**Cordless robotic pool cleaner: product brief**

**Who needs it, and why**
- Owners of private pools up to 50 m² who want the pool cleaned with no cable or hose in the water.
- We sell it under our pool-care brand and have it made under contract: 20,000 a year. Our service desk must be able to replace worn parts with hand tools.

**What it must do**
- Clean floor, walls and waterline, find its own way, and turn before it rams a wall.
- Sink by itself and settle the right way up.
- Move at least 10 m³ of water an hour and hold back grit of 0.2 mm.
- Hold at least 2.5 litres of dirt. The owner empties it without tools and without turning it over.
- Run for 2.5 hours on the floor per charge, and recharge overnight, within 8 hours.

**Limits**
- Size: 420 mm long, 450 mm wide and 280 mm high, over everything.
- Mass: 8.5 kg dry, so that one person can carry it.
- Battery: no more than 100 Wh, the limit for simple carriage. The owner can change it with one screwdriver.

**Loads and environment**
- Depth 3 m (0.3 bar), IP68.
- Chlorinated or salt water; sun on the poolside.
- Lifted out by one hand while still full of water: 150 N.
- Pool floors have slopes, and edges where slopes meet.

**Safety**
- A 12 mm test finger must not reach the blades that move the water, in use or while the owner empties the cleaner.

**Open**
- Layout, materials, processes and suppliers.

## Design

**What the brief comes down to**

Three cases size the robot. Under water it must be barely heavier than water, yet cling to a wall. At 3 m every dry space carries 0.3 bar. Out of the water it hangs from one hand with 150 N, of which 74 N is a robot of 7.5 kg and the rest about 7.8 litres of trapped water.

**1. Flood the hull and keep only three spaces dry**

A sealed hull is simpler to wire. But even 250 x 340 x 150 mm encloses 12.8 litres and would need 12.8 kg to sink, against 8.5 kg allowed. So the hull floods, and only a motor box, a battery case and the small control panel stay dry. The robot then displaces about 6.5 litres. At the 7.0 kg I expect, it sinks with 5 N; at its rated 7.5 kg, with 10 N. Foam floats in the shoulders and two 125 g steel plates near the belly keep it upright.

**2. Tracks rather than four wheels**

With axles 228 mm apart and the belly 18 mm up, bare wheels would ground on an edge of about 2 x atan(18/114) = 18°. A track carries the robot over it.
- Each TPU track is moulded 1.2% short and stretched on, so there is no tensioner. A band of about 38 x 4.5 mm with a modulus of 15 MPa pulls 38 x 4.5 x 15 x 0.012 = 31 N in each run.
- The wheels turn on fixed stub axles. Two runs load each with about 60 N, 33 mm from its root: roughly 1 MPa.

**3. One gearmotor a side drives track and brush**

Two motors steer the robot. A wheel straight on the motor shaft would put the track's 60 N on the shaft and its seals. Instead, an 18-tooth pinion drives a 75-tooth ring inside the front wheel.
- Speed: 125 rpm / 4.17 = 30 rpm, or 0.21 m/s.
- Torque: 0.5 N m x 4.17 = 2.1 N m, rated 1.8 N m after losses. Floor driving with the brush takes an estimated 0.9 N m.
- Teeth: the 4 N m peak gives 4,000 / 56 = 71 N, and 71 / (8 x 1.5 x 0.31) = 19 MPa in acetal.

The same ring turns a 23-tooth gear on each brush half at 98 rpm, so the brush needs no motor. Its fin tips move at about twice track speed. As the robot drives, the brush sweeps 0.278 m x 0.21 m/s = 210 m² an hour, enough to pass over 50 m² many times on a wandering path.

**4. Soft fins, so that the tracks keep their grip**

With only 5 N on the floor, a stiff brush would lift the tracks. The TPE fins are 19 mm tall and taper from 2 to 1 mm. They reach 0.2 mm below the stretched track, and the play in the bearings lets them hang a little lower. I expect both halves to press with about 2 N.

**5. Filter first, pump second**

A pump ahead of the filter would chew leaves and hair. Here two converging rubber strips and a rear skirt lead dirt to a belly slot of 128 x 20 mm. Water rises through a flap into the basket, crosses the 180 µm mesh and leaves through the impeller in the roof.
- I expect 12 m³/h on the floor, seven tenths of it through the slot, of which a bar leaves 17.5 mm open: 0.00233 m³/s / 0.00224 m² = 1.0 m/s. The rest leaks in through the hull's seams and misses the mesh.
- The impeller takes 0.08 N m with its seals on the floor and 0.095 N m on walls. The motor is rated 0.11 N m.
- On walls, 14 m³/h through the 60 mm outlet pushes back with 3.9 kg/s x 1.38 m/s = 5.4 N. At a friction of 0.6, holding 5 N takes 8.3 N, so suction under the belly must add about 3 N.

**6. The basket lifts out of the top**

A basket in the belly would mean turning the robot over. Instead, a rear latch frees a lid that swings 100° forward and stays open. The basket holds about 218 x 85 x 158 mm less its inlet, or 2.8 litres. A grille above the impeller and bars round its duct keep fingers off the blades.

**7. Three motors in one box**

Separate housings would need more cable entries and seals. One PBT-GF30 box holds both gearmotors, the pump motor and the main board. Its lid spans an opening of about 20,500 mm², which at 3 m carries 20,500 x 0.03 = 615 N, so lid and floor have rib grids. The gasket is squeezed from 3.2 to 2.5 mm, or 22%. Each shaft leaves through two lip seals. The gearmotors sit on undrafted rails, square to their seals.

**8. Six cells**

The floor load is 25 W for the pump, 11 W for the tracks and 1.5 W for the boards: 37.5 W. Five cells of 3.7 V and 4.5 Ah hold 83 Wh, of which 95% is usable, and last 2.1 hours; seven hold 117 Wh and break the limit. Six hold 99.9 Wh. The sealed pack plugs itself in as it is screwed into the belly.

**9. Skin, handle and leads**

Shell, covers, lid and handle are ASA, for the sun. The hollow handle is welded round two captive M4 nuts and bolted to the shell. Rear flaps let water out when the robot is lifted. A forward sonar sees walls. The sonar and panel leads plug into the box lid and lie in loops, so that the shell lifts 150 mm before they are undone.

**Making 20,000 a year**
- Injection moulding for hull, box, wheels, gears, tracks and brush sleeves. Walls are mostly 3 mm, with draft and rounded roots.
- Acetal for wheels and gears, because it keeps its size in water; HDPE bushes under the acetal gear journals.
- Extrusion for the brush cores, whose section is constant; hexagon bar for their axles.
- Stamping for trim plates and cell links; die cutting for flaps and mesh.
- Bought: motors, seals, cells, connectors, sonar and screws.

**Assembly and service**
1. Fit seals, motors and board in the box; close it; add impeller and duct.
2. Fit inserts, strips, roller, trim plates and drain wall to the chassis.
3. Lower the box in, fit bushes and pinions, then tighten the box's feet, so that the pinions line it up.
4. Plug in the leads; add floats, basket and the finished shell.
5. Fit the brush support and brushes, and slide the axles in from the sides.
6. Add wheels, retainers, tracks and clipped side covers.
7. Plug in the battery and screw it home.

For service, a side cover levers off, the track is stretched off its wheels, and each wheel then comes away with one screw.

**Check against the brief**
- Size: met, 370 x 400 x 252 mm against 420 x 450 x 280 mm, over tracks, side covers and cap tether.
- Mass: met, rated 7.5 kg of the 8.5 kg allowed.
- Battery: met, 6 x 3.7 V x 4.5 Ah = 99.9 Wh, limit 100 Wh; six cross-head screws.
- Run time: to be tested. About 95 Wh are usable, so the expected 37.5 W gives 95 / 37.5 = 2.5 hours on the floor when new, with nothing left for ageing; the rated 40 W gives 2.4 and misses. The pack can't grow, so the pump or the track drive must draw less on the floor. Walls take about 50 W, which leaves 1.9 hours.
- Recharge: about 6 hours expected at 1 A; to be tested.
- Flow: to be tested. I expect 12 m³/h with the seams open, of which 0.7 x 12 = 8.4 m³/h passes the slot; with them sealed, the flow should lie between the two and could miss 10; slot, flap and mesh area must then grow, as a faster pump would cost run time.
- Dirt: capacity met, 2.8 litres against 2.5. Grit of 0.2 mm: missed in part. The 0.18 mm mesh stops what reaches it, but gaps of about 0.5 mm round the inlet's collar and the basket lid's two buttons let grit past, and the three tenths of the flow that leak in through the seams are not filtered. Before release, soft seals must close those gaps and seams and the windows for the hooks of latch and side covers; they are not drawn yet. Their seats have to be worked out first: lid and front cover lie only 0.3 mm above the shell's ledge, there is no ledge under the seam between the two or round the lid's rear end, the latch must still press the lid shut, and the hooks must still move in their windows. The two small air vents must stay open, as half a litre of trapped air cancels the 5 N that sink the robot; the remaining leak, the 10 m³/h and the sinking have to be tested with the seals in.
- Emptying without tools or turning over: met; latch, lid and basket are worked by hand from above, and the basket lid's buttons once the basket is out.
- Finding its way, turning before a wall, sinking upright, floor edges, walls and waterline: to be tested. Wall grip depends on suction: at the rated 7.5 kg it must add about 11 N, and leaving out both trim plates would save only 2 N of weight in water. That suction must be calculated before the wall test; if it falls short, half a litre more foam must take nearly 5 N off.
- 3 m depth (IP68), the 150 N lift, and years of sun, chlorine and salt: to be tested.
- Fingers: met. The grille's middle hole is 15 mm wide, but the hub below it stops the 12 mm finger 5 mm above the blades. The other openings are 10 mm or less in one direction.
- Service with hand tools: met for tracks, wheels, gears, brushes and battery, and for strips and roller, which snap in from below. The flaps and the button are held by welded pieces, so they are replaced together with the basket, drain wall or panel that carries them.

Still open: the brush's reach depends on track stretch and wear, for which the fins' length needs an allowance; hull seams cost suction at the slot and let water past the mesh until they are sealed; and the brush support has a thin neck, 3.5 x 3 mm, that a hard drop could crack, so it must be thickened.

design.py (build123d, millimetres) builds the pieces and their assembly, and ends with product, the parts list, where each made piece names the folder of its shop programs. Its other words: bodies: what moves as one, the first standing still; joins: how the copies of a body hold; joints: a tree, each at 0 in the pose drawn; after: joints that move first; holds_by: the pair that keeps a setting, or hand, or load; stops: copies that meet at the end of a range; couples: gears, screws, belts and cables; rolls: how it runs on the floor; springs: their two ends; cables: drawn only; order: each copy with the way it comes from, and how far; show: about six seconds of the product at work; comes_out: pulls right out; along: threaded on before the wire is fixed; slings: cloth or cord fast to two bodies; limbs: a latch, tab or flap that bends as part of its piece; yearly: how many are made in a year; spec: the ratings, loads, sizes and flows of such a product; drives: what moves each axis. Part 1 of 4:

FILE: design.py
"""Cordless tracked pool cleaner: a flooded hull, a sealed three-motor box, a lift-out filter basket and a battery in the belly.
x runs across, y forward, z up; the origin lies on the floor midway between the axles."""
import functools
import math

from build123d import *


# ---------------------------------------------------------------- main sizes
WIDTH, TRACK_R = 400, 70  # over the side covers; over the tread ribs
AXLE_Y, AXLE_Z = 114, TRACK_R
HULL_X, HULL_R = 158.5, 62.5  # half width between the tracks; radius of the hull's ends
SEAM_Z, BELLY_Z = 68, 18
WALL, DRAFT, LEAST_DRAFT = 3, 1, 0.6  # the least draft is for bores, ribs and bearing faces
SHUT_OFF = 5  # degrees that a step in a mould's parting leans from the pull
CORNER_R, ROOT_R = WALL / 2, WALL / 4  # inside corners between walls, and at the roots of ribs and bosses
GAP = 0.5  # seams of lid and front cover
SIDES = (-1, 1)  # left, right
PRESS, RUN_FIT = 0.08, 0.4  # interference of pressed mouldings; play of the wet bearings
KEY = (2.4, 3)  # width and length of the lug that keeps each bush from turning
SMALL_SCREW, CASE_SCREW, FOOT_SCREW, AXLE_SCREW = 2.9, 3.5, 4.2, 4.8  # thread-forming screws
M3, M4 = 3, 4
CLEARANCE = {SMALL_SCREW: 3.2, M3: 3.4, CASE_SCREW: 3.9, M4: 4.5, FOOT_SCREW: 4.6, AXLE_SCREW: 5.2}
PILOT = 0.8  # pilot hole of a thread-forming screw, times its diameter
GLAND_HOLE, SOCKET_HOLE = 12.2, 16.3  # for the M12 gland and valve, and the M16 sockets
SOCKET_FLATS = 14  # across the charging socket's barrel; they take the torque of the cap

# Three lines of the skin, each from the rear seam over the top to the front seam
CROWN = [(0, -176.8, 68), (0, -172, 112), (0, -160, 162), (0, -144, 199), (0, -112, 222), (0, -55, 228), (0, 10, 229), (0, 72, 227),
         (0, 118, 207), (0, 152, 178), (0, 175, 147), (0, 180, 108), (0, 182, 68)]
SHOULDER = [(120, -176.5, 68), (120, -171, 112), (120, -157, 160), (120, -141, 194), (120, -110, 213), (120, -55, 219), (120, 10, 221),
            (120, 66, 219), (101, 108, 200), (80, 146, 171), (72, 170, 144), (70, 178, 106), (70, 181, 68)]
CREASE = [(128, -176.5, 68), (128, -170, 110), (129, -153, 157), (129, -138, 188), (129, -109, 208), (129, -55, 214), (129, 10, 216), (128, 65, 213),
          (111, 106, 190), (98, 145, 163), (90, 168, 140), (89, 177, 104), (89, 180, 68)]
FLANK_FOOT = [(-176.5, 68), (-173.5, 89), (-164, 108), (-146, 124), (-112, 132.5), (-58, 132.5), (8, 132.5), (68, 132.5),
              (118, 132), (149, 122), (166, 105), (174, 87), (176.5, 68)]
FLARE = [0, 0.2, 0.3, 0.35, 0.4, 0.45, 0.5, 0.6, 0.8, 0.8, 0.5, 0, -0.3]  # how hollow the flank is between crease and foot
# The bevel round the nose, in plan at its lower and upper level: x, y
NOSE_BEVEL = {112: [(0, 184), (45, 183), (70, 181), (88, 178), (105, 177), (125, 179)],
              184: [(0, 159), (42, 156), (66, 150), (84, 143), (102, 141), (125, 148)]}
# Handle: outer and inner edge (x, z) of each section, and its depth ahead of and behind the seam
HANDLE = [((104, 140), (71, 140), 37, 13), ((99, 172), (69, 168), 26, 13), ((90, 204), (65, 195), 18, 12), ((77, 232), (58, 216), 15, 11),
          ((57, 244), (45, 224), 14, 11), ((30, 248), (24, 227), 14, 11), ((0, 249), (0, 228), 14, 11)]
HANDLE_SEAM, HANDLE_LEAN, HANDLE_WALL = (130, 175), 14, 2.5  # a point (y, z) of the seam between its halves; degrees forward
HANDLE_GAP, HANDLE_TOE = 0.1, 161  # the bolts draw the gap under its feet shut; the toes end in a land at this height
HANDLE_LAND = [(90.6, 160), (99, 180), (120, 180), (120, 160)]  # trims the feather edge of each foot to a land of 0.7 (x, z)
HANDLE_BOLT, HANDLE_PIN = (81.5, 140, 185), (42, 236)
NUT_POCKET = (3.65, 4.2, 6.5)  # half width, half length and height of the closed pocket round each M4 nut
HANDLE_WEBS = (HANDLE_PIN[0] / 3, HANDLE_PIN[0])
HANDLE_VENTS = (-33, 0, 33)

# ---------------------------------------------------------------- lid, latch, front cover and panel
LID_X, LID_Z, LID_CORNER = 119, 162, 26  # the opening: half width, lower edge at the rear, corner radius
LID_SEAM = [(130, 21), (33, 21, 25), (17, 34, 34)]  # front edge, bowed round the outlet
SEAM_LEVEL, SEAM_LEAN = 224, 18  # the edge leans forward so that the lid swings clear
LEDGE_X, LEDGE_Y, DECK = 115, -124, (WALL + 0.3, WALL + 2.8)  # the ledge and deck under lid and front cover
COVER = [(LID_X, 0), (LID_X, 68, 30), (95, 112, 8), (67, 116, 8), (68, 158, 12), (36, 166.5, 90), (0, 168)]
COVER_LIP = [(64, 140), (64, 161.5), (48, 159.2), (30, 155.8)]  # the land at its lower edge (x, z)
COVER_SCREWS = [(108, 38, 204), (45, 128, 181)]
OUTLET_Y, OUTLET_D, OUTLET_Z = -7, 60, 223
VENT = (84, -95)
RECESS = (56, -147, 137)  # finger recess: half width, back wall, floor
RECESS_BEVEL = (-166.5, 15, 1.8)  # round its mouth: y of the floor's edge, lean of the skin, width
HINGE, LID_OPEN = (90, 70, 212), 100  # the open lid leans past upright and stays
ARM_W, ARM_R, ARM_FOOT_Z, ARM_SCREWS = 4, (54, 65), 209, [(5.8, -3), (5.8, -19)]
LATCH_W, LATCH_FACE, LATCH_WALL = 78, [(-169, 156), (-155.5, 204)], 2.2
LATCH_EDGE, LATCH_CROWN = 1.5, (40, 42)  # radius round its face; radii of the face's shoulders, outside and inside
LATCH_PIN, LATCH_PIN_L, LATCH_OPEN, LATCH_LUG = (-149.8, 197), 50, 20, (18.6, 21.2)
LUG_EYE_R, CHEEK_EYE_R, CHEEK_EYE_W = 3.8, 3.3, 2.8  # round the latch's pin, which takes the pull against the open stop
HOOK_X, HOOK_Z = (6, 15), (152.5, 155.5)
SPRING_WIRE, SPRING_R, SPRING_TURNS, SPRING_PITCH, SPRING_PRELOAD = 0.9, 2.3, 6, 1.1, 25
SPRING_LEGS = ((78, 17), (76, 5.6))  # heading and length of each leg
PANEL = [(0, 52, 55), (66, 29, 21), (66, 80, 21), (0, 90, 200)]
PANEL_Z, PANEL_WALL = (208, 231.5), 2.5
BUTTON, BUTTON_D, SOCKET, WELL_Z = (44, 58.5), 26, (-45, 58.5), 226
CAP_D, CAP_H, CAP_THREAD, CAP_PITCH, CAP_TURNS = 30, 16, 22, 1.5, (1.8, 11)  # M22 x 1.5 on the charging socket
CAP_FLUTES, CAP_NECK, CAP_LIFT = 20, 2.6, 12
CAP_SEAL, CAP_ROOF = (2.5, CAP_THREAD - CAP_PITCH + 0.3), CAP_H - 2.5  # the socket squeezes the seal by a quarter
TETHER_X, TETHER_W, TETHER_T, TETHER_FOOT = -75, 6, 1.6, -21.9  # the foot lies under the front cover, below the cap's top
TRAY_SCREWS, TRAY_GLAND = [(74, 74), (24, 95)], (17, 70)
PANEL_BOARD = [(-22, 52.5, 2), (17, 52.5, 2), (33, 46, 2), (57, 46, 2), (57, 70, 2), (40, 78, 2), (24, 80, 2), (24, 65, 3), (12.5, 65, 3), (12.5, 81.5, 2),
               (-14, 81.5, 2), (-22, 80, 2)]
PANEL_BOARD_Z, PANEL_BOARD_SCREWS, BOARD_T = 218, [(-17, 63), (26, 58)], 1.6
SWITCH_H, SWITCH_GAP = 5.1, 0.4
BUTTON_FLANGE, BUTTON_SKIN = (14.2, 2.4), 1.4  # radius and thickness; level of the skin's underside
BUTTON_RING, BACKER_T, BACKER_HOLE = (15, 16.4, 1.85), 1.6, 11  # the ring's height leaves the flange squeezed by 23%
LAMPS = [(13 * k, 57 - 1.6 * abs(k)) for k in (-1, 0, 1)]
LAMP_PLATE = [(0, 54.4), (20, 51), (20, 57.5), (0, 60)]
PANEL_PLUGS = {"main": (37, 69.5), "charge": (-17.5, 71)}
SONAR_Y, SONAR_Z, SONAR_D = 182, 104.5, 18  # M18 barrel
SONAR_PAD, SONAR_BEVEL = [(51, 86, 3), (18, 124, 8)], 1
GATE_RELIEF = (8, 179.7)  # half width and floor of the pocket in the nose that clears the chassis's gate

# ---------------------------------------------------------------- chassis
SIDE_X, DISH_X, SIDE_R = 144, 147, 58.5  # the side wall's faces; its radius inside the shell
SLOTS, SLOT_W, SLOT_PITCH, SLOT_Y, SLOT_Z = 18, 8.3, 15.6, -130, 49
ARCH_Y, ARCH_Z = 95, 82  # the brush's well
ROOF_EDGE = [(141, 160), (141, 172.4), (105, 174.8), (60, 177), (41.6, 177), (41.6, 178.8)]  # it follows the shell's nose
REAR_SCREW, SIDE_SCREW, NOSE_SCREW = (3.5 * SLOT_PITCH, -171, SEAM_Z), (151.8, -38, AXLE_Z + SIDE_R), (110, 170.8, ARCH_Z + WALL)
CORNER_WINDOW, CORNER_TAB = (147.2, 156.5, -168.4, -160), (153, -164)  # in the rim at each rear corner
RIM_DRAINS = [(153, -22), (-153, 32)]
INLET, INLET_BAR = (64, -104, -84), (-98.5, -96)
ROLLER_Y, ROLLER_Z, ROLLER_D, ROLLER_W, ROLLER_PIN = -65, 15.5, 20, 20, (4, 36)
GUIDE, SKIRT_Y, SKIRT_W, STRIP_T, STRIP_Z = ((139, 77), (80, -117)), -118, 155, 2, 1.5
GUIDE_LENGTH, TAB_W, STRIP_PARTS = math.dist(*GUIDE), 12, 5
REST_Y, REST_TOP, RIB_TOP = (-112, -70), 81, 92  # the basket's rests and the ribs of the side walls
BOX_FEET, FOOT_Z = [(110, 75), (75, -39)], 48
WEIGHT, WEIGHT_Z, WEIGHT_SCREWS = (46, 86, 4), 35, [(109, -4), (109, 48)]  # trim weights
SUPPORT_SCREW_Y, SUPPORT_T = 86.5, 3.5
DRAIN = ((-124.5, BELLY_Z + WALL), (-167.5, 55.5))  # upper face of the drain wall
DRAIN_SCREWS, DRAIN_SCREW_Y, DRAIN_PAD_Z = (-8 * SLOT_PITCH, 0, 8 * SLOT_PITCH), -149, 39
DRAIN_WINDOWS, DRAIN_PEGS, DRAIN_PEG_Y, DRAIN_T = (12, 112), (22, 62, 102), -156, 3.4
DRAIN_SLOTS, DRAIN_BAR = 8, 2.5  # on the bars a flap sags under 1 mm at the pump's 6 kPa
FLAP_T, DRAIN_CLAMP, DRAIN_ROOT, DRAIN_OPEN = 1, (-4.5, 6.3, 1.5), 6.8, 12
DRAIN_OUT = (0, DRAIN[0][1] - DRAIN[1][1], DRAIN[1][0] - DRAIN[0][0])  # the way its flaps open

# ---------------------------------------------------------------- tracks, wheels and gears; behind the covers
TRACK_X, BELT_T, TREAD_RIBS = (161, 199), 4.5, 44
WHEEL_TEETH, RUN_TEETH, TOOTH_H = 46, 25, 3
PITCH_R = WHEEL_TEETH * AXLE_Y / RUN_TEETH / math.pi  # the middle of the fitted band, where its teeth have one pitch on runs and wheels
WHEEL_R = PITCH_R - BELT_T / 2
TRACK_STRETCH = 0.012  # the track is moulded 10 mm short of its way round the wheels, and is stretched on with about 30 N in each run
TRACK_Y, MOULDED_R = AXLE_Y / (1 + TRACK_STRETCH), PITCH_R / (1 + TRACK_STRETCH)
BELT_R = (MOULDED_R - BELT_T / 2, MOULDED_R + BELT_T / 2)
RIB_START = TRACK_Y / (4 * TRACK_Y + 2 * math.pi * BELT_R[1])  # a rib stands in the middle of each run
WHEEL_X, WEB_X, HUB_X, HUB_D = (162, 191), (172, 175), (160.8, 184), (30, 36)
SPOKES, STUB_RIBS, STUB_WEB = 4, 8, 2.2
RIDGE_X, RIDGE_PLAY = (WEB_X[0], WEB_X[0] + 2), 0.5  # the wheels' ridges run between the track's two rows of teeth
STUB_D, STUB_X = 26, (159, 184.4)
MODULE, PRESSURE_ANGLE, BACKLASH = 1.5, 20, 0.3
RING_TEETH, PINION_TEETH, BRUSH_TEETH = 75, 18, 23
GEAR_X, JOURNAL_D, BEARING_D, BEARING_X = (162, 170), 14, 18, 159  # the teeth stand 1.5 off the bush's flange and 2 off the wheel's web
GEAR_NOSE = 1  # the brush gear's hub stands out so far, and bears on the web if the axle floats outward
MOTOR_Z, BRUSH_Z = 96, 38.5
MOTOR_Y = AXLE_Y - math.sqrt((MODULE * (RING_TEETH - PINION_TEETH) / 2) ** 2 - (MOTOR_Z - AXLE_Z) ** 2)
BRUSH_Y = AXLE_Y + math.sqrt((MODULE * (RING_TEETH - BRUSH_TEETH) / 2) ** 2 - (BRUSH_Z - AXLE_Z) ** 2)
COVER_R, COVER_X, COVER_WALL, DISH_R, DISH_DEPTH = 61.5, (195.5, WIDTH / 2), WALL, 51, 9
COVER_HOOKS, COVER_POSTS, HOOK_W = [(y, z) for y in (-26, 26) for z in (-36, 36)], (-24, 24), 12  # about the cover's middle
BRUSH_R, SLEEVE_R, SLEEVE_X = 39.5, 20.5, (3.5, 142.5)
SLEEVE_HOLES, SLEEVE_TABS = (13, 47, 95, 131), [(25, 60), (71, 106), (117, 140)]  # along the sleeve
FIN_ROWS, FIN_PITCH, FIN_GAP, FIN_T = 16, 47, 7, (2, 1)  # thickness at root and tip
AXLE_THREAD = (3, 7.5, 9.5)  # M3, its length and the drilled depth
CORE_FLATS, CORE_X, HEX, AXLE_X, AXLE_JOURNAL = 32, (6.5, 142.5), 8, (0.5, 163), 6
HEX_PLAY = 0.3  # the axle slides through the core by hand

# ---------------------------------------------------------------- motor box and pump
BOX = [(61, -30, 10), (61, 58, 14), (112.5, 58, 5), (112.5, 101.5, 5)]  # inside, at the rim
BOX_Z, MOTOR_X, SHAFT_X = (73, 120), 111.5, 143
BOX_SCREWS = [(24, -41), (72, -14), (72, 20), (96, 47), (119, 51.5), (119, 108), (72, 112.5), (24, 112.5)]
GROOVE, GASKET = (3.8, 2.5), (2.4, 3.2)
BOX_FLANGE = WALL + GROOVE[0] + 2.4
FLOOR_RIBS, LID_RIBS, BOX_RIBS_ALONG = [(48.1, 58), (68.1, 110)], [(32, 58), (68.1, 110)], [(40, -27), (84, 60)]  # y and half length; x and rear end
SHAFT_D, SHAFT_FLAT, SEAL, MOTOR_PILOT = 8, 7, (16, 5), 12  # lip seals 8 x 16 x 5
GEARMOTOR, GEARMOTOR_PCD, PUMP_MOTOR, PUMP_PCD, PUMP_Z = (36, 92), 29, (42, 60), 31, 167
SEAT_W = 5.5  # each gearmotor is screwed onto two narrow rails that stand proud of the drafted wall
IMPELLER_Z, IMPELLER_D, BLADES, BLADE_PITCH, PUMP_SHAFT_Z = 186, 58, 4, 40, 200
BLADE_SWEEP, BLADE_T, IMPELLER_HUB = 72, 2.2, 15.5
GRILLE_Z, GRILLE_RINGS, GRILLE_SPOKES = (OUTLET_Z - 12, OUTLET_Z - 3), (8.5, 19), 10
DUCT_Z, DUCT_FOOT_Z, DUCT_FOOT_R = 187, 146, 41
DUCT_LEG, GUARD_BAR = (6, 8.5), (1.2, 1.7)  # half widths at foot and top
DUCT_SKIRT, DUCT_LEAN = 3.3, 3.5  # the legs' outside stands so far from the bore at their top, and leans out by these degrees
GUARD_FLATS = 20  # round the legs and bars
GUARD_ANGLES, GUARD_RING = (27, 45, 63), 2.4  # from each leg; width of the ring at their foot. The bars leave gaps under 9 mm, which keep fingers from the blades
LEAD_SOCKETS, LEAD_PLUG = {"panel": (-22, 46), "sonar": (22, 46)}, (8.5, 26, 29)  # M12 plugs: thread, height of the bend, arm
FLOAT, FLOAT_WING, FLOAT_PEGS = (38, 134, -35, 96, 128, 196), (111, 183), [(53, -19), (53, 80)]
MAIN_BOARD, MAIN_BOARD_Z, MAIN_BOARD_SCREWS = (-57, 57, -26, 56), 89, [(52, -21), (52, 51)]
MAIN_PLUGS = {"battery": (0, 49), "left": (-33, 49), "right": (33, 49), "pump": (35, 13), "panel": (-12, 36), "sonar": (12, 36)}
PLUG, LEAD_D, DESICCANT_Y = (0, 30), 4.5, 85
PLUG_FLAT = 7  # from the axis to the one flat on the battery's plug and on its socket, which keeps their poles in line

# ---------------------------------------------------------------- battery
BATTERY_Y, BATTERY_FLANGE, BATTERY_PANEL = 13.5, (71.5, 48.5), (62.5, 35.5)  # half sizes
BATTERY_SCREWS = [(31.5, 62.5), (75, BATTERY_Y), (41, -35.5)]
HOOD, HOOD_TOP, HOOD_WALL, RELIEF_VALVE = (70, 40), 56.5, 2.2, (46, BATTERY_Y)
CELL, CELLS, CELL_PITCH, CELL_Z = (21.7, 70.9), 6, 22.5, 32.8  # 21700 cells at their largest, with the sleeve
CRADLES, HOOD_RIBS = (-25, 0, 25), (-27, 27)  # along the cells
LINK, TAB, PAD, PAD_T = (31, 8, 0.2), (-4, 18), (62, 32, 22), 3  # a tab runs from below a cell's middle up past its side
CELL_BUTTON, CELL_RING = (10, 0.5), (11, 21)  # diameter and height of the positive end; the insulating ring round it

# ---------------------------------------------------------------- basket
BASKET, BASKET_Z, BASKET_WALL = (110, -138, -51), 33, 2.4  # at its floor
BASKET_Y = (BASKET[1] + BASKET[2]) / 2
BASKET_RIM, CHIMNEY_Z, MESH_T = ((-141, 181), (-48, 205)), 58, 0.3
BASKET_WINDOWS = {"long": ((46, 108), (114, 172)), "short": ((46, 108), (114, 149))}
WINDOW_W, WINDOW_PITCH, FLAP_PEGS = 46, 51, (-50, 0, 50)
TOP_WINDOW, TOP_WINDOWS_X, TOP_WINDOWS_Y = (44, 30), (-101, -52, 8, 57), (-131, -88)
FLAP_PEG_Y, FLAP_ROOT, FLAP_OPEN = INLET[2] + 7, INLET[2] + 2, 60
GRIP_H, GRIP_HOLE = 27.4, (34, 3, 23)  # the shut lid holds the basket down by its grip
CATCH_W, CATCH_DROP, BASKET_BARB = 22, (20, 36), 1.9  # a push button at each end: its width, its window below the rim, and its height
FLAP_CLAMP, CLAMP_HOLE = (2 * INLET[0], 8, 1.5), 3.3
MESH = {"long": (205, 134), "short": (72, 111), "top": (208, 80)}


# ---------------------------------------------------------------- sketch and feature helpers
UP, DOWN, RIGHT, LEFT, AHEAD, BACK = (0, 0, 1), (0, 0, -1), (1, 0, 0), (-1, 0, 0), (0, 1, 0), (0, -1, 0)
PLAN, SIDE, REAR = Plane.XY, Plane.YZ, Plane.XZ  # sketches in (x, y), (y, z) and (x, z); the last one's height is -y


def tan(degrees):
    return math.tan(math.radians(degrees))


def polar(r, degrees, centre=(0, 0)):
    return centre[0] + r * math.cos(math.radians(degrees)), centre[1] + r * math.sin(math.radians(degrees))


def mirrored(points):
    """The points and their mirror images across the centre line, as one outline."""
    return [*points, *((-p[0], *p[1:]) for p in reversed(points) if p[0])]


def rect(u0, u1, v0, v1, r=0):
    return [(u0, v0, r), (u1, v0, r), (u1, v1, r), (u0, v1, r)]


def outline(corners, inset=0.0):
    """A closed wire through corners (u, v) or (u, v, radius), moved inward by inset."""
    points = [Vector(c[0], c[1]) for c in corners]
    sense = math.copysign(1, sum(a.cross(b).Z for a, b in zip(points, points[1:] + points[:1])))
    bends = []
    for k, (p, c) in enumerate(zip(points, corners)):
        a, b = (p - points[k - 1]).normalized(), (points[(k + 1) % len(points)] - p).normalized()
        turn = math.atan2(a.cross(b).Z, a.dot(b))
        left = Vector(0, 0, 1).cross(a + b).normalized()
        p = p + left * (sense * inset / math.cos(turn / 2))
        r = max(c[2] - inset * math.copysign(1, turn * sense), 0.3) if len(c) > 2 and c[2] else 0
        reach = r * math.tan(abs(turn) / 2)
        bends.append((p - a * reach, p + left * math.copysign(r / math.cos(turn / 2) - r, turn), p + b * reach))
    edges = []
    for bend, following in zip(bends, bends[1:] + bends[:1]):
        if (bend[0] - bend[2]).length > 1e-6:
            edges.append(Edge.make_three_point_arc(*bend))
        if (bend[2] - following[0]).length > 1e-6:
            edges.append(Edge.make_line(bend[2], following[0]))
    return Wire(edges)


def beside(line, distance):
    """The corners of an open line, moved to its left by distance."""
    points, moved = [Vector(c[0], c[1]) for c in line], []
    ways = [(q - p).normalized() for p, q in zip(points, points[1:])]
    for p, c, a, b in zip(points, line, ways[:1] + ways, ways + ways[-1:]):
        p = p + Vector(0, 0, 1).cross(a + b) * (distance / (1 + a.dot(b)))
        moved.append((p.X, p.Y, *(r - math.copysign(1, a.cross(b).Z) * distance for r in c[2:])))
    return moved


def sketch(corners, level=0.0, plane=PLAN, inset=0.0):
    """The outline as a sketch at that level above plane."""
    face = Face(plane.offset(level) * outline(corners, inset))
    return face if face.normal_at().dot(plane.z_dir) > 0 else -face


def drafted(corners, start, end, draft, plane=PLAN, inset=0.0):
    """The two sketches of a loft that narrows by draft from the level start to end."""
    return [sketch(corners, start, plane, inset), sketch(corners, end, plane, inset + abs(end - start) * tan(draft))]


def half_section(profile):
    """The sketch (radius, height) of a round piece."""
    return sketch(profile, plane=REAR)


def prism(corners, start, end, plane=PLAN, draft=0.0, inset=0.0):
    """A boss or pocket: the outline extruded from the level start to end; it narrows toward end by draft."""
    if draft:
        return loft(drafted(corners, start, end, draft, plane, inset), ruled=True, clean=False, mode=Mode.PRIVATE).solid()
    return extrude(sketch(corners, start, plane, inset), end - start, clean=False, mode=Mode.PRIVATE).solid()


def block(x0, x1, y0, y1, z0, z1):
    return prism(rect(x0, x1, y0, y1), z0, z1)


def peg(at, way, length, d, draft=0.0):
    """A pin or hole of diameter d at its root, which narrows by draft."""
    plane = Plane(at, z_dir=way)
    return Solid.make_cone(d / 2, d / 2 - length * tan(draft), length, plane) if draft else Solid.make_cylinder(d / 2, length, plane)


def pilot(at, way, depth, d):
    """The cored hole for a thread-forming screw of diameter d."""
    return peg(at, way, depth, PILOT * d + 0.15, LEAST_DRAFT)


def screw_hole(at, way, depth, d):
    """The hole that a screw of diameter d passes through."""
    return peg(at, way, depth, CLEARANCE[d])


def slab(u0, u1, root, tip, plane=PLAN):
    """What a rib between u0 and u1 may fill as it thins from the height root to tip."""
    return prism(rect(u0, u1, -300, 300), root, tip, plane, LEAST_DRAFT)


def crosswise(y, thickness, root, tip, half=300):
    """A rib across the robot that thins from the height root to tip."""
    return prism(rect(-half, half, y - thickness / 2, y + thickness / 2), root, tip, draft=LEAST_DRAFT)


def turned(profile, at=(0, 0, 0), way=UP):
    """The profile (radius, height) revolved about the axis through at."""
    return Plane(at, z_dir=way) * revolve(half_section(profile), Axis.Z, clean=False, mode=Mode.PRIVATE).solid()


def facing(way, z):
    """The plane at the height z that looks UP or DOWN."""
    return Plane((0, 0, z), z_dir=way)


def edges_in(shape, plane):
    return [e for e in shape.edges() if all(abs(((e @ t) - plane.origin).dot(plane.z_dir)) < 1e-4 for t in (0, 0.4, 1))]


def rounded(shape, plane, radius=CORNER_R):
    """The pocket or body with a fillet on its edges in plane."""
    return shape.fillet(radius, edges_in(shape, plane))


def rooted(shape, plane, radius=ROOT_R):
    """The boss or rib, which reaches into a wall, with a fillet round its root; plane is the wall's face and looks toward it."""
    room = lambda size: plane * block(-size, size, -size, size, 0, size)
    return room(300).cut(rounded(room(400).cut(shape), plane, radius)).solid()


def both(*shapes):
    """The shapes and their mirror images on the other side of the robot."""
    return [*shapes, *(s.mirror(SIDE) for s in shapes)]


def pairs(*points):
    """Each point (x, ...) on the left and on the right."""
    return [(s * p[0], *p[1:]) for p in points for s in SIDES]


def around(shape, count, start=0):
    """Copies of the shape, evenly spaced about z."""
    return [shape.rotate(Axis.Z, start + 360 * k / count) for k in range(count)]


def polygon(sides, across_flats):
    return [polar(across_flats / 2 / math.cos(math.pi / sides), 360 * k / sides) for k in range(sides)]


def flatted_bore(mouth, end):
    """The cored seat of a motor's shaft, which is closest at its end."""
    r = SHAFT_D / 2 + 0.02
    flat = SHAFT_FLAT - r + 0.04 + (end - mouth) * tan(LEAST_DRAFT)
    return peg((0, 0, end), DOWN, end - mouth, 2 * r, -LEAST_DRAFT) & slab(-SHAFT_D, flat, mouth, end)


def teeth(count, inner, outer, thicker):
    """The outline of an involute gear with a tooth on +x, between two radii; thicker is added to each tooth on the pitch circle."""
    pitch = MODULE * count / 2
    base = pitch * math.cos(math.radians(PRESSURE_ANGLE))
    involute = lambda r: math.tan(a := math.acos(min(base / r, 1))) - a
    half = lambda r: math.degrees((math.pi * MODULE / 2 + thicker) / 2 / pitch + involute(pitch) - involute(r))
    edges = []
    for k in range(count):
        at = lambda r, side, n=k: polar(r, 360 * n / count + side * half(r))
        edges += [Edge.make_three_point_arc(at(inner, -1), at(pitch, -1), at(outer, -1)), Edge.make_line(at(outer, -1), at(outer, 1)),
                  Edge.make_three_point_arc(at(outer, 1), at(pitch, 1), at(inner, 1)), Edge.make_line(at(inner, 1), at(inner, -1, k + 1))]
    return Face(Wire(edges))


def cut(*shapes):
    add(shapes, mode=Mode.SUBTRACT)


def join(*shapes):
    add(shapes)


# ---------------------------------------------------------------- the skin
def skin_lines(inset):
    """Lines over the skin from the crown out to the foot of the flank, inset below the surface."""
    crown, shoulder, crease = ([Vector(p) for p in line] for line in (CROWN, SHOULDER, CREASE))
    foot = [Vector(HULL_X, y, z) for y, z in FLANK_FOOT]
    flank = [[a + (b - a) * t - Vector((b.X - a.X) * k * t * (1 - t), 0, 0) for a, b, k in zip(crease, foot, FLARE)] for t in (1 / 3, 2 / 3)]
    lines, last = [crown, shoulder, crease, *flank, foot], len(CROWN) - 1
    moved = []
    for i, line in enumerate(lines):
        moved.append([])
        for k, p in enumerate(line):
            along = (line[min(k + 1, last)] - p).normalized() + (p - line[k - 1]).normalized() if 0 < k < last else Vector(0, 0, 1 if k == 0 else -1)
            across = Vector(RIGHT) if line in (crown, foot) else (lines[i + 1][k] - p).normalized() + (p - lines[i - 1][k]).normalized()
            moved[-1].append(p - across.cross(along).normalized() * inset)
    return moved


def nose_bevel(inset):
    """What the bevel round the nose takes off."""
    wires = []
    for z, half in NOSE_BEVEL.items():
        points = [Vector(x, y, z) for x, y in mirrored(half[::-1])]
        points = [p - (Vector(0, 0, 1).cross(points[max(k - 1, 0)] - points[min(k + 1, len(points) - 1)])).normalized() * inset * 1.05
                  for k, p in enumerate(points)]
        edge = Edge.make_spline(points, parameters=list(range(len(points))))
        back = [points[-1], (-130, points[-1].Y, z), (-130, 200, z), (130, 200, z), (130, points[0].Y, z), points[0]]
        wires.append(Wire([edge, *Wire.make_polygon(back, close=False).edges()]))
    return Solid.make_loft(wires, ruled=True)


@functools.cache
def skin(inset=0.0):
    """The hull above the seam as one solid: a crowned roof, a bevel at each shoulder and hollow flanks."""
    right = [Edge.make_spline(line, parameters=list(range(len(line)))) for line in skin_lines(inset)]
    left = [e.mirror(SIDE) for e in right]
    strips = [[left[1], right[0], right[1]], right[1:3], left[1:3], right[2:], left[2:]]
    faces = [Shell.make_loft([Wire([e]) for e in strip]).face() for strip in strips]
    hems = [Edge.make_line(side[-1] @ 0, side[-1] @ 1) for side in (left, right)]
    faces += [Face(Wire([side[-1], hem])) for side, hem in zip((left, right), hems)]
    faces.append(Face(Wire([*hems, *(e for f in faces[:5] for e in f.edges() if abs((e @ 0.5).Z - SEAM_Z) < 0.01)])))
    return Solid(Shell(faces)).fix().cut(nose_bevel(inset))


def handle_y(z):
    return HANDLE_SEAM[0] + (z - HANDLE_SEAM[1]) * tan(HANDLE_LEAN)


def handle_side(side):
    """All that lies ahead of (1) or behind (-1) the handle's seam."""
    return prism([(handle_y(100), 100), (handle_y(300), 300), (140 + 120 * side, 300), (140 + 120 * side, 100)], -200, 200, SIDE)


@functools.cache
def handle_body(side, inset=0.0, wall=0.0):
    """One half of the handle's arch, solid or with a wall, lofted through its sections; it runs a little past the seam."""
    rows = [*HANDLE, *(((-o[0], o[1]), (-i[0], i[1]), f, b) for o, i, f, b in HANDLE[-2::-1])]
    rails = [Edge.make_spline(points, parameters=list(range(len(rows)))).geom_adaptor() for points in zip(*(((*o, f), (*i, b)) for o, i, f, b in rows))]
    wires = []
    for k in range(2 * len(rows) - 1):
        (xo, zo, ahead), (xi, zi, behind) = (rail.Value(k / 2).Coord() for rail in rails)
        w, slope = math.hypot(xi - xo, zi - zo), (handle_y(zi) - handle_y(zo)) * side
        if side > 0:
            crown = [(ahead / 4 + 4.5, ahead, 3), (w - 1.5, slope + ahead + 1, 3.5)]
        else:
            crown = [(1.5, behind, 4.5), (0.66 * w, 0.66 * slope + behind, 7)]
        feet = [p + (p - Vector(q[:2])).normalized() * 3 for p, q in ((Vector(0, 0), crown[0]), (Vector(w, slope), crown[1]))]
        line = [(feet[0].X, feet[0].Y), *crown, (feet[1].X, feet[1].Y)]
        inner = [(*p[:2], *(max(r, wall / 2) for r in p[2:])) for p in beside(line, -wall)[::-1]] if wall else []
        section = outline(beside(line, -inset) + inner)
        across = Vector(xi - xo, 0, zi - zo).normalized()
        wires.append(Plane((xo, handle_y(zo), zo), x_dir=across, z_dir=across.cross(Vector(0, side, 0))) * section)
    return Solid.make_loft(wires)


# ---------------------------------------------------------------- shell, lid and what they carry
def behind_seam(gap):
    """All that lies behind the lid's front edge, moved forward by gap."""
    corners = [(x, y + gap - 20 * tan(SEAM_LEAN), *r) for x, y, *r in mirrored([(130, -200), *LID_SEAM])]
    return Solid.extrude(Face(PLAN.offset(SEAM_LEVEL - 20) * outline(corners)).moved(Pos(0, -60 * tan(SEAM_LEAN), -60)), (0, 110 * tan(SEAM_LEAN), 110))


def lid_opening(front, inset=0.0, lower=0, top=280):
    """The lid's outline as seen from the rear, run forward to y = front."""
    return prism(rect(-LID_X, LID_X, LID_Z - lower, top, LID_CORNER), 200, -front, REAR, inset=inset)


def finger_recess(grow=0.0):
    half, back, floor = RECESS
    corners = [(half + grow, floor - grow, 12 + grow), (half + grow + 1, LID_Z + 20)]
    side = [(-200, 100), (back + grow - 0.7, 100), (back + grow + 0.7, LID_Z + 20), (-200, LID_Z + 20)]
    return prism(mirrored(corners), 200, 130, REAR) & prism(side, -100, 100, SIDE)


def recess_bevel():
    half, _, floor = RECESS
    y, lean, w = RECESS_BEVEL
    rim = lambda grow: outline(mirrored([(half + grow, -grow, 12 + grow), (half + grow + 0.8, 35)]))
    return Solid.make_loft([Plane((0, y + w - grow, floor), x_dir=RIGHT, z_dir=(0, -1, tan(lean))) * rim(grow) for grow in (-1, w + 2)], ruled=True)


def sonar_pad():
    face = [(150, 75), (SONAR_Y + 0.4, 75), (SONAR_Y - 0.4, 135), (150, 135)]
    pad = prism(mirrored(SONAR_PAD), -160, -190, REAR) & prism(face, -100, 100, SIDE)
    return pad.chamfer(SONAR_BEVEL, None, pad.faces().sort_by(Axis.Y)[-1].edges())


def cover_seat(inset=0.0):
    """The outline of the front cover, run back along the lid's sides; it widens upward."""
    return prism(mirrored([(LID_X, LEDGE_Y), *COVER[1:]]), 240, 140, draft=LEAST_DRAFT, inset=inset - 0.2)


def cover_cups(grow=0.0):
    """The hollows that take the front cover's bosses."""
    return [peg((x, y, z + 30), DOWN, 30 + grow, 9.5 + 2 * grow, DRAFT) for x, y, z in pairs(*COVER_SCREWS)]


def mouth():
    """The opening over the brush."""
    return prism(rect(-SLEEVE_X[1], SLEEVE_X[1], 40, ARCH_Z - 1, 12), -160, -220, REAR)


def gate_relief():
    half, y = GATE_RELIEF
    return prism(rect(-half, half, y - 4, y, 1), ARCH_Z - 2, ARCH_Z + WALL + 1, draft=DRAFT)


def knuckle_hollows():
    return both(prism(rect(HOOK_X[0] + 2, HOOK_X[1] - 3, RECESS[1] - 1.8, RECESS[1] + 4), RECESS[2] - 4, HOOK_Z[0] - 6, draft=DRAFT))


def sonar_room(inset):
    """The hollow behind the sonar's pad, open downward."""
    (x0, z0, _), (x1, z1, r) = SONAR_PAD
    face = [(150, 70), (SONAR_Y - inset + 0.25, 70), (SONAR_Y - inset - 0.75, 135), (150, 135)]
    return prism(mirrored([(x0 - 5, 70), (x0 - 5.5, z0 + 1), (x1, z1, r)]), -160, -190, REAR, inset=WALL) & prism(face, -100, 100, SIDE)


def shell_windows():
    """Openings that the side cores form: the sonar's hole and the two keepers of the latch."""
    return [peg((0, 190, SONAR_Z), BACK, 15, SONAR_D + 0.4),
            *both(block(HOOK_X[0] - 1, HOOK_X[1] + 1, RECESS[1] - 1, RECESS[1] + 4, HOOK_Z[0] - 2.5, HOOK_Z[1] + 0.3))]


def make_shell():
    bolts, recess, room, pouch = pairs(HANDLE_BOLT), finger_recess(), skin(WALL), finger_recess(WALL)
    recess = recess.fillet(CORNER_R, recess.faces().sort_by(Axis.Y)[-1].edges().sort_by(Axis.Z)[:-1])
    hollow = room.cut(pouch).solid()
    hollow = hollow.fillet(CORNER_R, new_edges(room, pouch, combined=hollow).sort_by(Axis.Z)[:-1])
    with BuildPart() as shell:
        add(skin())
        join(sonar_pad())
        # hollow it, leaving the walls of the finger recess, a deck under the front cover and a ledge under the lid
        cut(hollow.fuse(sonar_room(WALL)).cut(cover_seat(-2.5).cut(skin(DECK[1]))))
        join(*(peg((x, y, 235), DOWN, 235 - z + 2.5, 14, DRAFT) & skin(DECK[0] + 1) for x, y, z in pairs(*COVER_SCREWS)))
        cut(cover_seat().cut(skin(DECK[0])))
        cut(lid_opening(LEDGE_Y + 3, -0.3), recess, recess_bevel(), *cover_cups())
        cut(prism(mirrored([(LEDGE_X, -130), (LEDGE_X, 26, 4), (99, 26, 4), (99, 84, 6), (70, 103, 6)]), 175, 240))
        cut(lid_opening(-140, 0.6, 8).cut(skin(1.2)))  # the band under the lid's edge
        cut(mouth(), gate_relief())
        join(*both(prism(rect(HOOK_X[0], HOOK_X[1] - 1, RECESS[1] - 4, RECESS[1] + 1), RECESS[2] - 1, HOOK_Z[0] - 4, draft=DRAFT)))
        cut(*knuckle_hollows())
        # screw bosses
        for (x, y, z), depth in ((REAR_SCREW, 33), (SIDE_SCREW, 11), (NOSE_SCREW, 27)):
            join(*(peg((s * x, y, z), UP, 66, 2 * CASE_SCREW, -LEAST_DRAFT) & skin(WALL / 2) for s in SIDES))
            cut(*(pilot((s * x, y, z), UP, depth, CASE_SCREW) & skin(WALL - 1) for s in SIDES))
        join(*(peg((x, y, z), DOWN, 25, 11.6, -DRAFT).cut(skin(WALL / 2)) for x, y, z in bolts))
        cut(*(peg((x, y, z - 3), DOWN, 25, 7.6, -DRAFT) for x, y, z in bolts), *(screw_hole(p, DOWN, 3, M4) for p in bolts))
        cut(*(screw_hole(p, DOWN, 3, CASE_SCREW) for p in pairs(*COVER_SCREWS)), *shell_windows())
    return shell.part


def latch_y(z, inset=0.0):
    (y0, z0), (y1, z1) = LATCH_FACE
    return y0 + (z - z0) * (y1 - y0) / (z1 - z0) + inset * math.dist(*LATCH_FACE) / (z1 - z0)


def lid_bosses():
    return [(s * HINGE[0] + u, y, ARM_FOOT_Z) for s in SIDES for u, y in pairs(*ARM_SCREWS)]


def outlet_funnel():
    r = OUTLET_D / 2
    return turned([(0, OUTLET_Z), (r + 0.5, OUTLET_Z), (r + 0.7, OUTLET_Z + 2), (r + 9.5, OUTLET_Z + 9), (0, OUTLET_Z + 9)], (0, OUTLET_Y, 0))


def latch_pin_hole(d):
    return peg((-LATCH_W, *LATCH_PIN), RIGHT, 2 * LATCH_W, d)


def lid_baffle():
    # stands over the walls of the finger recess, so that the pump draws no water in behind the latch
    half, back, _ = RECESS
    pocket = rect(-half - 1.4, half + 1.4, -190, back + 1.4)
    return prism(pocket, LID_Z + GAP, 215, draft=-LEAST_DRAFT, inset=-1.5).cut(prism(pocket, LID_Z + GAP, 215, draft=LEAST_DRAFT)) & skin(WALL / 2)


def make_lid():
    y, z = LATCH_PIN
    r, low = OUTLET_D / 2, LID_Z + GAP
    lug = [(latch_y(low, LATCH_WALL), low), (latch_y(low + 2, LATCH_WALL), low + 2), (y - 2.6, z + 4.1, LUG_EYE_R), (y + 12, z + 2.4), (y + 12, low)]
    with BuildPart() as lid:
        add(skin().cut(skin(WALL)) & lid_opening(60, GAP) & behind_seam(-GAP))
        join(turned([(0, OUTLET_Z + 0.6), (r + 3.5, OUTLET_Z + 0.6), (r + 11, OUTLET_Z + 6.5), (0, OUTLET_Z + 6.5)], (0, OUTLET_Y, 0)) & skin(WALL / 2))
        join(lid_baffle(), *(peg(p, UP, 20, 7, -DRAFT) & skin(WALL / 2) for p in lid_bosses()))
        lugs = both(prism(lug, 0, 50, SIDE) & slab(LATCH_LUG[0] - 0.4, LATCH_LUG[1] + 0.3, low, z + 5))
        join(*(rib.cut(skin(WALL / 2)) for rib in lugs))  # they carry the latch
        cut(outlet_funnel(), *(peg((x, y_, 200), UP, 40, 2.5) for x, y_ in pairs(VENT)))
        cut(*(pilot(p, UP, 12, CASE_SCREW) for p in lid_bosses()))
        cut(latch_pin_hole(3 - PRESS), block(-5.5, 5.5, y - 1.9, y + 3.4, 170, 215))  # window for the spring
    return lid.part


def latch_cup(inset=0.0, edge=0.0, crown=LATCH_CROWN[0]):
    """The latch's body, drafted toward the rear; its face is domed from side to side and rounded by edge, and its underside slopes."""
    (_, z0), (_, z1) = LATCH_FACE
    ends = [(135, [(LATCH_W / 2 + 1.2, z0 - 11, 6), (LATCH_W / 2 + 0.3, z1 + 0.5, 14)]),
            (175, [(LATCH_W / 2, z0 + 4, 6), (LATCH_W / 2 - 0.9, z1 - 0.3, 14)])]
    body = Solid.make_loft([REAR.offset(y) * outline(mirrored(half), inset) for y, half in ends], ruled=True)
    section = Face(Pos(0, latch_y(140), 140) * outline(mirrored([(29, 0, crown), (49, 7), (49, 60)]), inset * 1.04))
    dome = Solid.extrude(section, (0, latch_y(220) - latch_y(140), 80))
    cup = body & dome
    return cup.fillet(edge, new_edges(body, dome, combined=cup)) if edge else cup


LATCH_BACK = [(-153, 130), (-153, 159.8), (-161.6, 160.6), (-156.4, 178), (-146, 199), (-141.6, 212)]  # its skirt follows the lid


def behind_latch():
    return prism([*LATCH_BACK, (-100, 212), (-100, 130)], -90, 90, SIDE)

def make_latch():
    (_, z0), _ = LATCH_FACE
    low, high = HOOK_Z
    hook = [(-159, low), (RECESS[1] - 0.2, low + 0.12), (RECESS[1] + 2.6, high - 0.5), (RECESS[1] + 2.6, high), (-159, high + 0.15)]
    bar = prism(rect(-HOOK_X[1] - 1, HOOK_X[1] + 1, low - 0.9, z0 + 3), -LATCH_BACK[0][0], 165, REAR, LEAST_DRAFT).cut(latch_cup(LATCH_WALL / 2))
    marks = [[(-12, 182, 0.4), (12, 182, 0.4), (0, 174.8, 1)], rect(-9, 9, 184.5, 186, 0.7)]
    face = prism([(latch_y(160, 0.6), 160), (latch_y(200, 0.6), 200), (-180, 200), (-180, 160)], -20, 20, SIDE)
    (y, z), r, cheek = LATCH_PIN, CHEEK_EYE_R, LATCH_LUG[1] + 0.25
    eye = [(-162, z - r - 0.2), (y + r, z - r, r - 0.1), (y + r, z + r, r - 0.1), (-162, z + r + 0.2)]
    with BuildPart() as latch:
        add(latch_cup(edge=LATCH_EDGE))
        cut(latch_cup(LATCH_WALL, LATCH_WALL / 2, LATCH_CROWN[1]))
        join(*both(prism(rect(cheek, cheek + 2, 188, 206), 162, 135, REAR, LEAST_DRAFT) & latch_cup(LATCH_WALL / 2)))  # cheeks
        cut(behind_latch())
        join(*both(prism(eye, 0, 50, SIDE) & slab(cheek, cheek + CHEEK_EYE_W, 162, 135, REAR) & latch_cup(LATCH_WALL / 2)))
        join(bar, *both(prism(hook, 0, 50, SIDE) & slab(*HOOK_X, 164, 140, REAR)))
        cut(latch_pin_hole(3.3), *(prism(mark, 150, 180, REAR) & face for mark in marks))
    return latch.part


def spring_leg(k):
    """Tip and root of a leg of the latch spring, about the pin."""
    heading, length = SPRING_LEGS[k]
    root = polar(SPRING_R, heading - 90)
    x = (k - 0.5) * SPRING_PITCH * (SPRING_TURNS + (SPRING_LEGS[1][0] - SPRING_LEGS[0][0]) / 360)
    return Vector(x, *polar(length if k else -length, heading, root)), Vector(x, *root)


def make_latch_spring():
    half = spring_leg(1)[1].X + SPRING_WIRE / 2
    with BuildPart() as spring:
        with BuildSketch(), Locations((0, SPRING_R)):
            Rectangle(2 * half + 0.02, SPRING_WIRE + 0.02)
        revolve(axis=Axis.X)
        join(*(peg(root, tip - root, (tip - root).length, SPRING_WIRE) for tip, root in map(spring_leg, (0, 1))))
    return spring.part


def make_front_cover():
    x, y, z = HINGE
    lugs = [prism([(y - 6, z + 16), (y - 4.8, z - 4.8, 4.5), (y + 4.8, z - 4.8, 4.5), (y + 6, z + 16)], 0, 200, SIDE)
            & slab(x + s * (ARM_W / 2 + 1.8) - 1.65, x + s * (ARM_W / 2 + 1.8) + 1.65, z + 16, z - 5) for s in SIDES]
    trays = [(*p, PANEL_Z[0]) for p in pairs(*TRAY_SCREWS)]
    with BuildPart() as cover:
        add(skin().cut(skin(WALL)) & cover_seat(GAP))
        cut(behind_seam(0), prism(mirrored(PANEL), 200, 240, inset=-0.2), prism(mirrored(COVER_LIP), -140, -180, REAR))
        # bosses and hinge lugs
        join(*(f & skin(WALL / 2) for f in [*both(*lugs), *(peg(p, UP, 25, 7, -DRAFT) for p in pairs(*COVER_SCREWS)),
                                            *(peg(p, UP, 20, 6, -DRAFT) for p in trays)]))
        cut(*(hole & skin(WALL - 0.4) for hole in [*(pilot(p, UP, 25, CASE_SCREW) for p in pairs(*COVER_SCREWS)),
                                                   *(pilot(p, UP, 20, SMALL_SCREW) for p in trays)]))
        cut(*both(peg((x - 7, y, z), RIGHT, 14, 4 - PRESS)))
        cut(block(TETHER_X - TETHER_T / 2 - 0.15, TETHER_X + TETHER_T / 2 + 0.15, SOCKET[1] - TETHER_W / 2 - 0.2,
                  SOCKET[1] + TETHER_W / 2 + 0.2, 210, 240))
    return cover.part


def arm_holes():
    return [screw_hole((u, y - HINGE[1], ARM_FOOT_Z - HINGE[2] + 1), DOWN, 5, CASE_SCREW) for u, y in pairs(*ARM_SCREWS)]


def make_hinge_arm():
    """A gooseneck about the hinge pin; its straight shank is the lid's opening stop."""
    inner, outer = ARM_R
    foot, shank = ARM_FOOT_Z - HINGE[2], 176 + LID_OPEN
    u, y = ARM_SCREWS[-1]
    rear = y - HINGE[1] - 6
    with BuildPart() as arm:
        with BuildSketch(SIDE):
            Circle(outer)
            Circle(inner, mode=Mode.SUBTRACT)
            add(Face(outline([(0, foot), (-90, foot), polar(120, 220), polar(90, shank), (0, 0)])), mode=Mode.INTERSECT)
            add(Rot(0, 0, shank) * sketch([(0, -4), (inner + 2, -4), (outer, 0), (outer, 8, 4), (0, 4)]))
            add(sketch([(rear, foot), (rear, foot - 5), (6 - outer, foot - 16), (-inner - 4, foot)]))
            Circle(4.6)
            Circle(2.15, mode=Mode.SUBTRACT)
        extrude(amount=ARM_W / 2, both=True)
        join(*both(prism(rect(rear, -inner - 5, foot - 3, foot), 0, u + 3.7, SIDE, LEAST_DRAFT, -u * tan(LEAST_DRAFT))))
        cut(*arm_holes())
    return arm.part


def handle_pins():
    return [(x, handle_y(z), z) for x, z in pairs(HANDLE_PIN)]


def handle_half(side, braces=()):
    """The hollow half, with a fillet round the root of each brace in it; its feet follow the shell."""
    half = (handle_body(side, wall=HANDLE_WALL) & handle_side(side)).solid()
    if braces:
        braced = half.fuse(*braces).solid()
        half = braced.fillet(ROOT_R, new_edges(half, *braces, combined=braced))
    flat = block(-60, 60, 100, 200, HANDLE[-1][0][1] - 0.5, 260)
    return half.cut(skin(-HANDLE_GAP), flat).solids().sort_by(SortBy.VOLUME)[-1]


def handle_bolt_holes():
    return [screw_hole((x, y, z - 1), UP, 4.5, M4) for x, y, z in pairs(HANDLE_BOLT)]


def make_handle():
    (x, y, z), (w, length, height) = HANDLE_BOLT, NUT_POCKET
    roof = z + 3 + height
    inside = handle_body(1, HANDLE_WALL / 2) & handle_side(1)
    shelf = prism(rect(60, 110, z - 0.13, z + 3.15), -y - 16, 16 - y, REAR, LEAST_DRAFT)
    webs = [prism(rect(u - 1, u + 1, 220, 252), -165, -140, REAR, LEAST_DRAFT) for u in HANDLE_WEBS]
    half = handle_half(1, both(*(brace & inside for brace in (shelf, *webs))))
    with BuildPart() as handle:
        add(half)
        # a shelf, two ribs, a roof and a stop shut the nut in, in each leg; two pins locate the back
        walls = [*(rect(x + s * (w + 0.85) - 1, x + s * (w + 0.85) + 1, z + 1, roof + 1) for s in SIDES), rect(x - w - 1.3, x + w + 1.3, roof - 0.15, roof + 2)]
        ribs = [prism(wall, -y - 16, 10 - y, REAR, LEAST_DRAFT) for wall in walls]
        stop = prism(rect(x - 0.9, x + 0.9, z + 1, roof + 1), -y - 16, -y - length, REAR, LEAST_DRAFT)
        gusset = prism(rect(x + w, x + w + 1.8, z - 35, z + 1), -y - 17, -y - 6.5, REAR, LEAST_DRAFT)  # backs the toe
        join(*both((ribs[0].fuse(*ribs[1:], stop) & inside).cut(skin(-HANDLE_GAP)), (gusset & inside).cut(skin(-HANDLE_GAP))))
        join(*(peg(p, AHEAD, 25, 3.6, -DRAFT) & handle_body(1, HANDLE_WALL / 2) for p in handle_pins()), *(peg(p, BACK, 4, 2.8) for p in handle_pins()))
        cut(*handle_bolt_holes(), block(-120, 120, 130, 180, 140, HANDLE_TOE), *both(prism(HANDLE_LAND, -128, -160, REAR, -DRAFT)))
    return handle.part


def handle_vents():
    return [block(x - 4, x + 4, handle_y(250) - 2.6, 160, 240, 260) for x in HANDLE_VENTS]


def nut_keepers():
    """A finger in each leg of the handle's back, which reaches into the nut's pocket and closes it."""
    (x, y, z), (_, length, height) = HANDLE_BOLT, NUT_POCKET
    side = [(y - length, z + 3.6), (y - length, z + 2.5 + height), (y - 9, z + 2.6 + height), (y - 16, z + 18), (y - 28, z + 18.3), (y - 28, z + 3.3)]
    rib = prism(side, 0, 200, SIDE) & prism(rect(x - 1.1, x + 1.1, z - 5, z + 30), 28 - y, length - y, REAR, LEAST_DRAFT)
    room = handle_body(-1, HANDLE_WALL / 2).fuse(block(x - 3, x + 3, y - 10, y, z, z + 14))
    return both((rib & room).cut(skin(-HANDLE_GAP)))


def make_handle_back():
    with BuildPart() as back:
        add(handle_half(-1))
        join(*nut_keepers())
        join(*(peg((x, y - 0.3, z), BACK, 20, 6, -DRAFT) & handle_body(-1, HANDLE_WALL / 2) for x, y, z in handle_pins()))
        cut(*(peg(p, BACK, 6, 3) for p in handle_pins()))
        cut(*handle_vents())
    return back.part


def panel_well():
    return rounded(peg((*SOCKET, PANEL_Z[1]), DOWN, PANEL_Z[1] - WELL_Z, CAP_D + 5, DRAFT), PLAN.offset(WELL_Z), PANEL_WALL / 2)


def lamp_bars(start, end, inset=0.0):
    """The three bars of the charge gauge."""
    return [Pos(lamp) * Rot(0, 0, -14 * k) * prism(rect(-5.5, 5.5, -1, 1, 0.9), start, end, inset=inset) for k, lamp in enumerate(LAMPS, -1)]


def make_panel():
    low, top = PANEL_Z
    with BuildPart() as panel:
        loft(drafted(mirrored(PANEL), low, top, DRAFT), ruled=True)
        chamfer(panel.faces().sort_by(Axis.Z)[-1].edges(), 1.2)
        well = peg((*SOCKET, top - 1.5), DOWN, top - 1.5 - WELL_Z + PANEL_WALL, CAP_D + 9.4, DRAFT)
        room = prism(mirrored(PANEL), low, top - PANEL_WALL, draft=DRAFT, inset=PANEL_WALL)
        roof = facing(DOWN, top - PANEL_WALL)
        cut(rounded(room, roof, PANEL_WALL / 2).cut(rooted(well, roof, PANEL_WALL / 2)))
        join(*(peg((*p, PANEL_BOARD_Z + BOARD_T), UP, top - PANEL_BOARD_Z - BOARD_T - 1, 5.6, -DRAFT) for p in PANEL_BOARD_SCREWS))
        inner, outer, height = BUTTON_RING
        join(turned(rect(inner, outer, -height, 1), (*BUTTON, top - PANEL_WALL)))
        cut(peg((*SOCKET, low), UP, 30, SOCKET_HOLE) & Pos(SOCKET) * block(-10, 10, -SOCKET_FLATS / 2 - 0.1, SOCKET_FLATS / 2 + 0.1, low, top))
        cut(panel_well(), peg((*BUTTON, low), UP, 30, BUTTON_D - 1.08))
        cut(*(pilot((*p, PANEL_BOARD_Z + BOARD_T), UP, 9.4, SMALL_SCREW) for p in PANEL_BOARD_SCREWS))
        cut(*lamp_bars(top - PANEL_WALL, top))
    return panel.part


def make_light_guide():
    under, t = PANEL_Z[1] - PANEL_WALL, 1.6
    with BuildPart() as guide:
        extrude(sketch(mirrored(LAMP_PLATE), under), -t)
        join(*lamp_bars(under, PANEL_Z[1], 0.05))
        join(*(peg((*lamp, under - t), DOWN, under - t - PANEL_BOARD_Z - BOARD_T - 1.5, 2.6, DRAFT) for lamp in LAMPS))
    return guide.part


def make_panel_tray():
    low = PANEL_Z[0]
    with BuildPart() as tray:
        extrude(sketch(mirrored(PANEL), low), -PANEL_WALL)
        join(prism(mirrored(PANEL), low, low + 2, inset=PANEL_WALL + 0.2).cut(prism(mirrored(PANEL), low, low + 2, inset=PANEL_WALL + 1.8)))
        (x0, y0), (x1, y1) = TRAY_SCREWS
        join(*both(prism(rect(x0 - 18, x0 + 4.5, y0 - 4.5, y0 + 4.5, 4), low - PANEL_WALL, low),
                   prism(rect(x1 - 4.5, x1 + 4.5, y1 - 16, y1 + 4.5, 4), low - PANEL_WALL, low)))
        cut(peg((*TRAY_GLAND, low), DOWN, 3, GLAND_HOLE), *(screw_hole((*p, low), DOWN, 3, SMALL_SCREW) for p in pairs(*TRAY_SCREWS)))
    return tray.part


def make_button():
    r, (flange, t), reach = BUTTON_D / 2, BUTTON_FLANGE, PANEL_Z[1] - PANEL_WALL - PANEL_BOARD_Z - BOARD_T - SWITCH_H - SWITCH_GAP
    face = [(0, 3.5), (r - 0.4, 3.4), (r, 3.1), (r, PANEL_WALL), (r - 0.5, PANEL_WALL), (r - 0.5, 0)]
    under = [(flange, 0), (flange, -t), (r - 2, -t), (r - 2, BUTTON_SKIN), (2.2, BUTTON_SKIN), (2, -reach), (0, -reach)]
    with BuildPart() as button:
        revolve(half_section(face + under))
    return button.part


def make_button_backer():
    """Squeezes the button's flange and bears the water's pressure on its skin; the middle stays free and gives the switch 1.3 N at 3 m depth."""
    (_, outer, seat), t, r = BUTTON_RING, BACKER_T, BUTTON_D / 2 - 2.2
    x, y = PANEL_BOARD_SCREWS[1]
    with BuildPart() as backer:
        revolve(half_section([(outer, -seat - t), (outer, -seat), (r, -seat), (r - 0.1, BUTTON_SKIN), (BACKER_HOLE / 2, BUTTON_SKIN),
                              (BACKER_HOLE / 2, BUTTON_SKIN - t), (r - t - 0.1, BUTTON_SKIN - t), (r - t, -seat - t)]))
        with Locations((x - BUTTON[0], y - BUTTON[1])):
            Hole(3.3)
    return backer.part


def make_cap():
    r, bore, minor = CAP_D / 2, CAP_THREAD / 2, (CAP_THREAD - CAP_PITCH) / 2
    outside = [(bore + 0.3, 0), (r, 0), (r - 0.3, CAP_H - 0.9, 0.8), (6.5, CAP_H)]
    stud = [(3.4, CAP_H), (3.4, CAP_H + CAP_NECK), (6, CAP_H + CAP_NECK), (6, CAP_H + 4.9, 1.8), (0, CAP_H + 5.6)]
    inside = [(0, CAP_H + 3), (1.4, CAP_H + 3), (1.5, CAP_ROOF), (minor - 0.03, CAP_ROOF, ROOT_R), (minor, CAP_TURNS[1]), (bore, CAP_TURNS[1]),
              (bore, CAP_TURNS[0]), (bore + 0.25, CAP_TURNS[0] - 0.3)]
    with BuildPart() as cap:
        revolve(half_section(outside + stud + inside))
        cut(*around(prism(rect(r - 1.1, r + 1, -1, 1), 2, CAP_H, draft=-DRAFT), CAP_FLUTES, 180 / CAP_FLUTES))  # grip flutes
    return cap.part


def make_cap_seal():
    thickness, d = CAP_SEAL
    with BuildPart() as seal:
        with BuildSketch():
            Circle(d / 2)
        extrude(amount=thickness)
    return seal.part


def make_tether():
    x, t = TETHER_X - SOCKET[0], TETHER_T
    strap = [(-5.5, 0.3 + t / 2), (-8, 0.3 + t / 2, 4), (-17.5, 8, 8), (x, 0.5, 14), (x, TETHER_FOOT)]
    with BuildPart() as tether:
        extrude(sketch(beside(strap, t / 2) + beside(strap, -t / 2)[::-1], -TETHER_W / 2, REAR), TETHER_W)
        # a barb under the front cover and a stop over it
        barb = mirrored([(0.4, -4), (t / 2 + 0.7, 0)])
        join(*(Pos(x, 0, TETHER_FOOT) * prism(side, -TETHER_W / 2, TETHER_W / 2, REAR) for side in (barb, rect(-t / 2 - 1, 0, 3.3, 4.3))))
        join(peg((0, 0, 0.3), UP, t, 12.6))
        cut(peg((0, 0, 0), UP, 3, 7.2))
    return tether.part


# ---------------------------------------------------------------- chassis and belly
def stadium(r):
    return rect(-AXLE_Y - r, AXLE_Y + r, AXLE_Z - r, AXLE_Z + r, r)


def between_sides(x, z, lean):
    """The space between the side walls, x wide each way at height z, and leaning out by lean toward the top."""
    return prism(mirrored([(x - (z + 10) * tan(lean), -10), (x + (200 - z) * tan(lean), 200)]), -220, 220, REAR)


def belly_line(inset=0.0):
    """The underside from the rear grille to the brush's well, in side view."""
    return beside([(-172.3, 60), (-167.8, 37, 41), (-144.5, BELLY_Z, 40), (ARCH_Y, BELLY_Z, 4.7), (ARCH_Y + 0.8, ARCH_Z, 42), (220, ARCH_Z)], inset)


def along_belly(room, top):
    """The room with a fillet where the belly meets the side walls; over the rear grille it ends at the height top."""
    ends = lambda e: [e @ 0, e @ 1]
    return room.fillet(CORNER_R, [e for e in room.edges() if (e @ 0).X * (e @ 1).X > 0
                                  and all(0 < p.Z < (top if p.Y < 0 else ARCH_Z + WALL + 1) for p in ends(e))])


def under_chassis():
    """The space under the belly, between the side walls; its corners over the rear grille are rounded."""
    below = prism([(-220, -10), (-220, 62.5), (-177, 62.5), *belly_line(), (220, -10)], -HULL_X, HULL_X, SIDE)
    corner = prism([(135, 62.6), (150, 62.6), (150, 53), (144.2, 53), (144.2, 62.5, 9), (135, 62.5)], 160, 230, REAR)
    return along_belly(below & between_sides(SIDE_X, ARCH_Z, -LEAST_DRAFT), 61).cut(*both(corner))
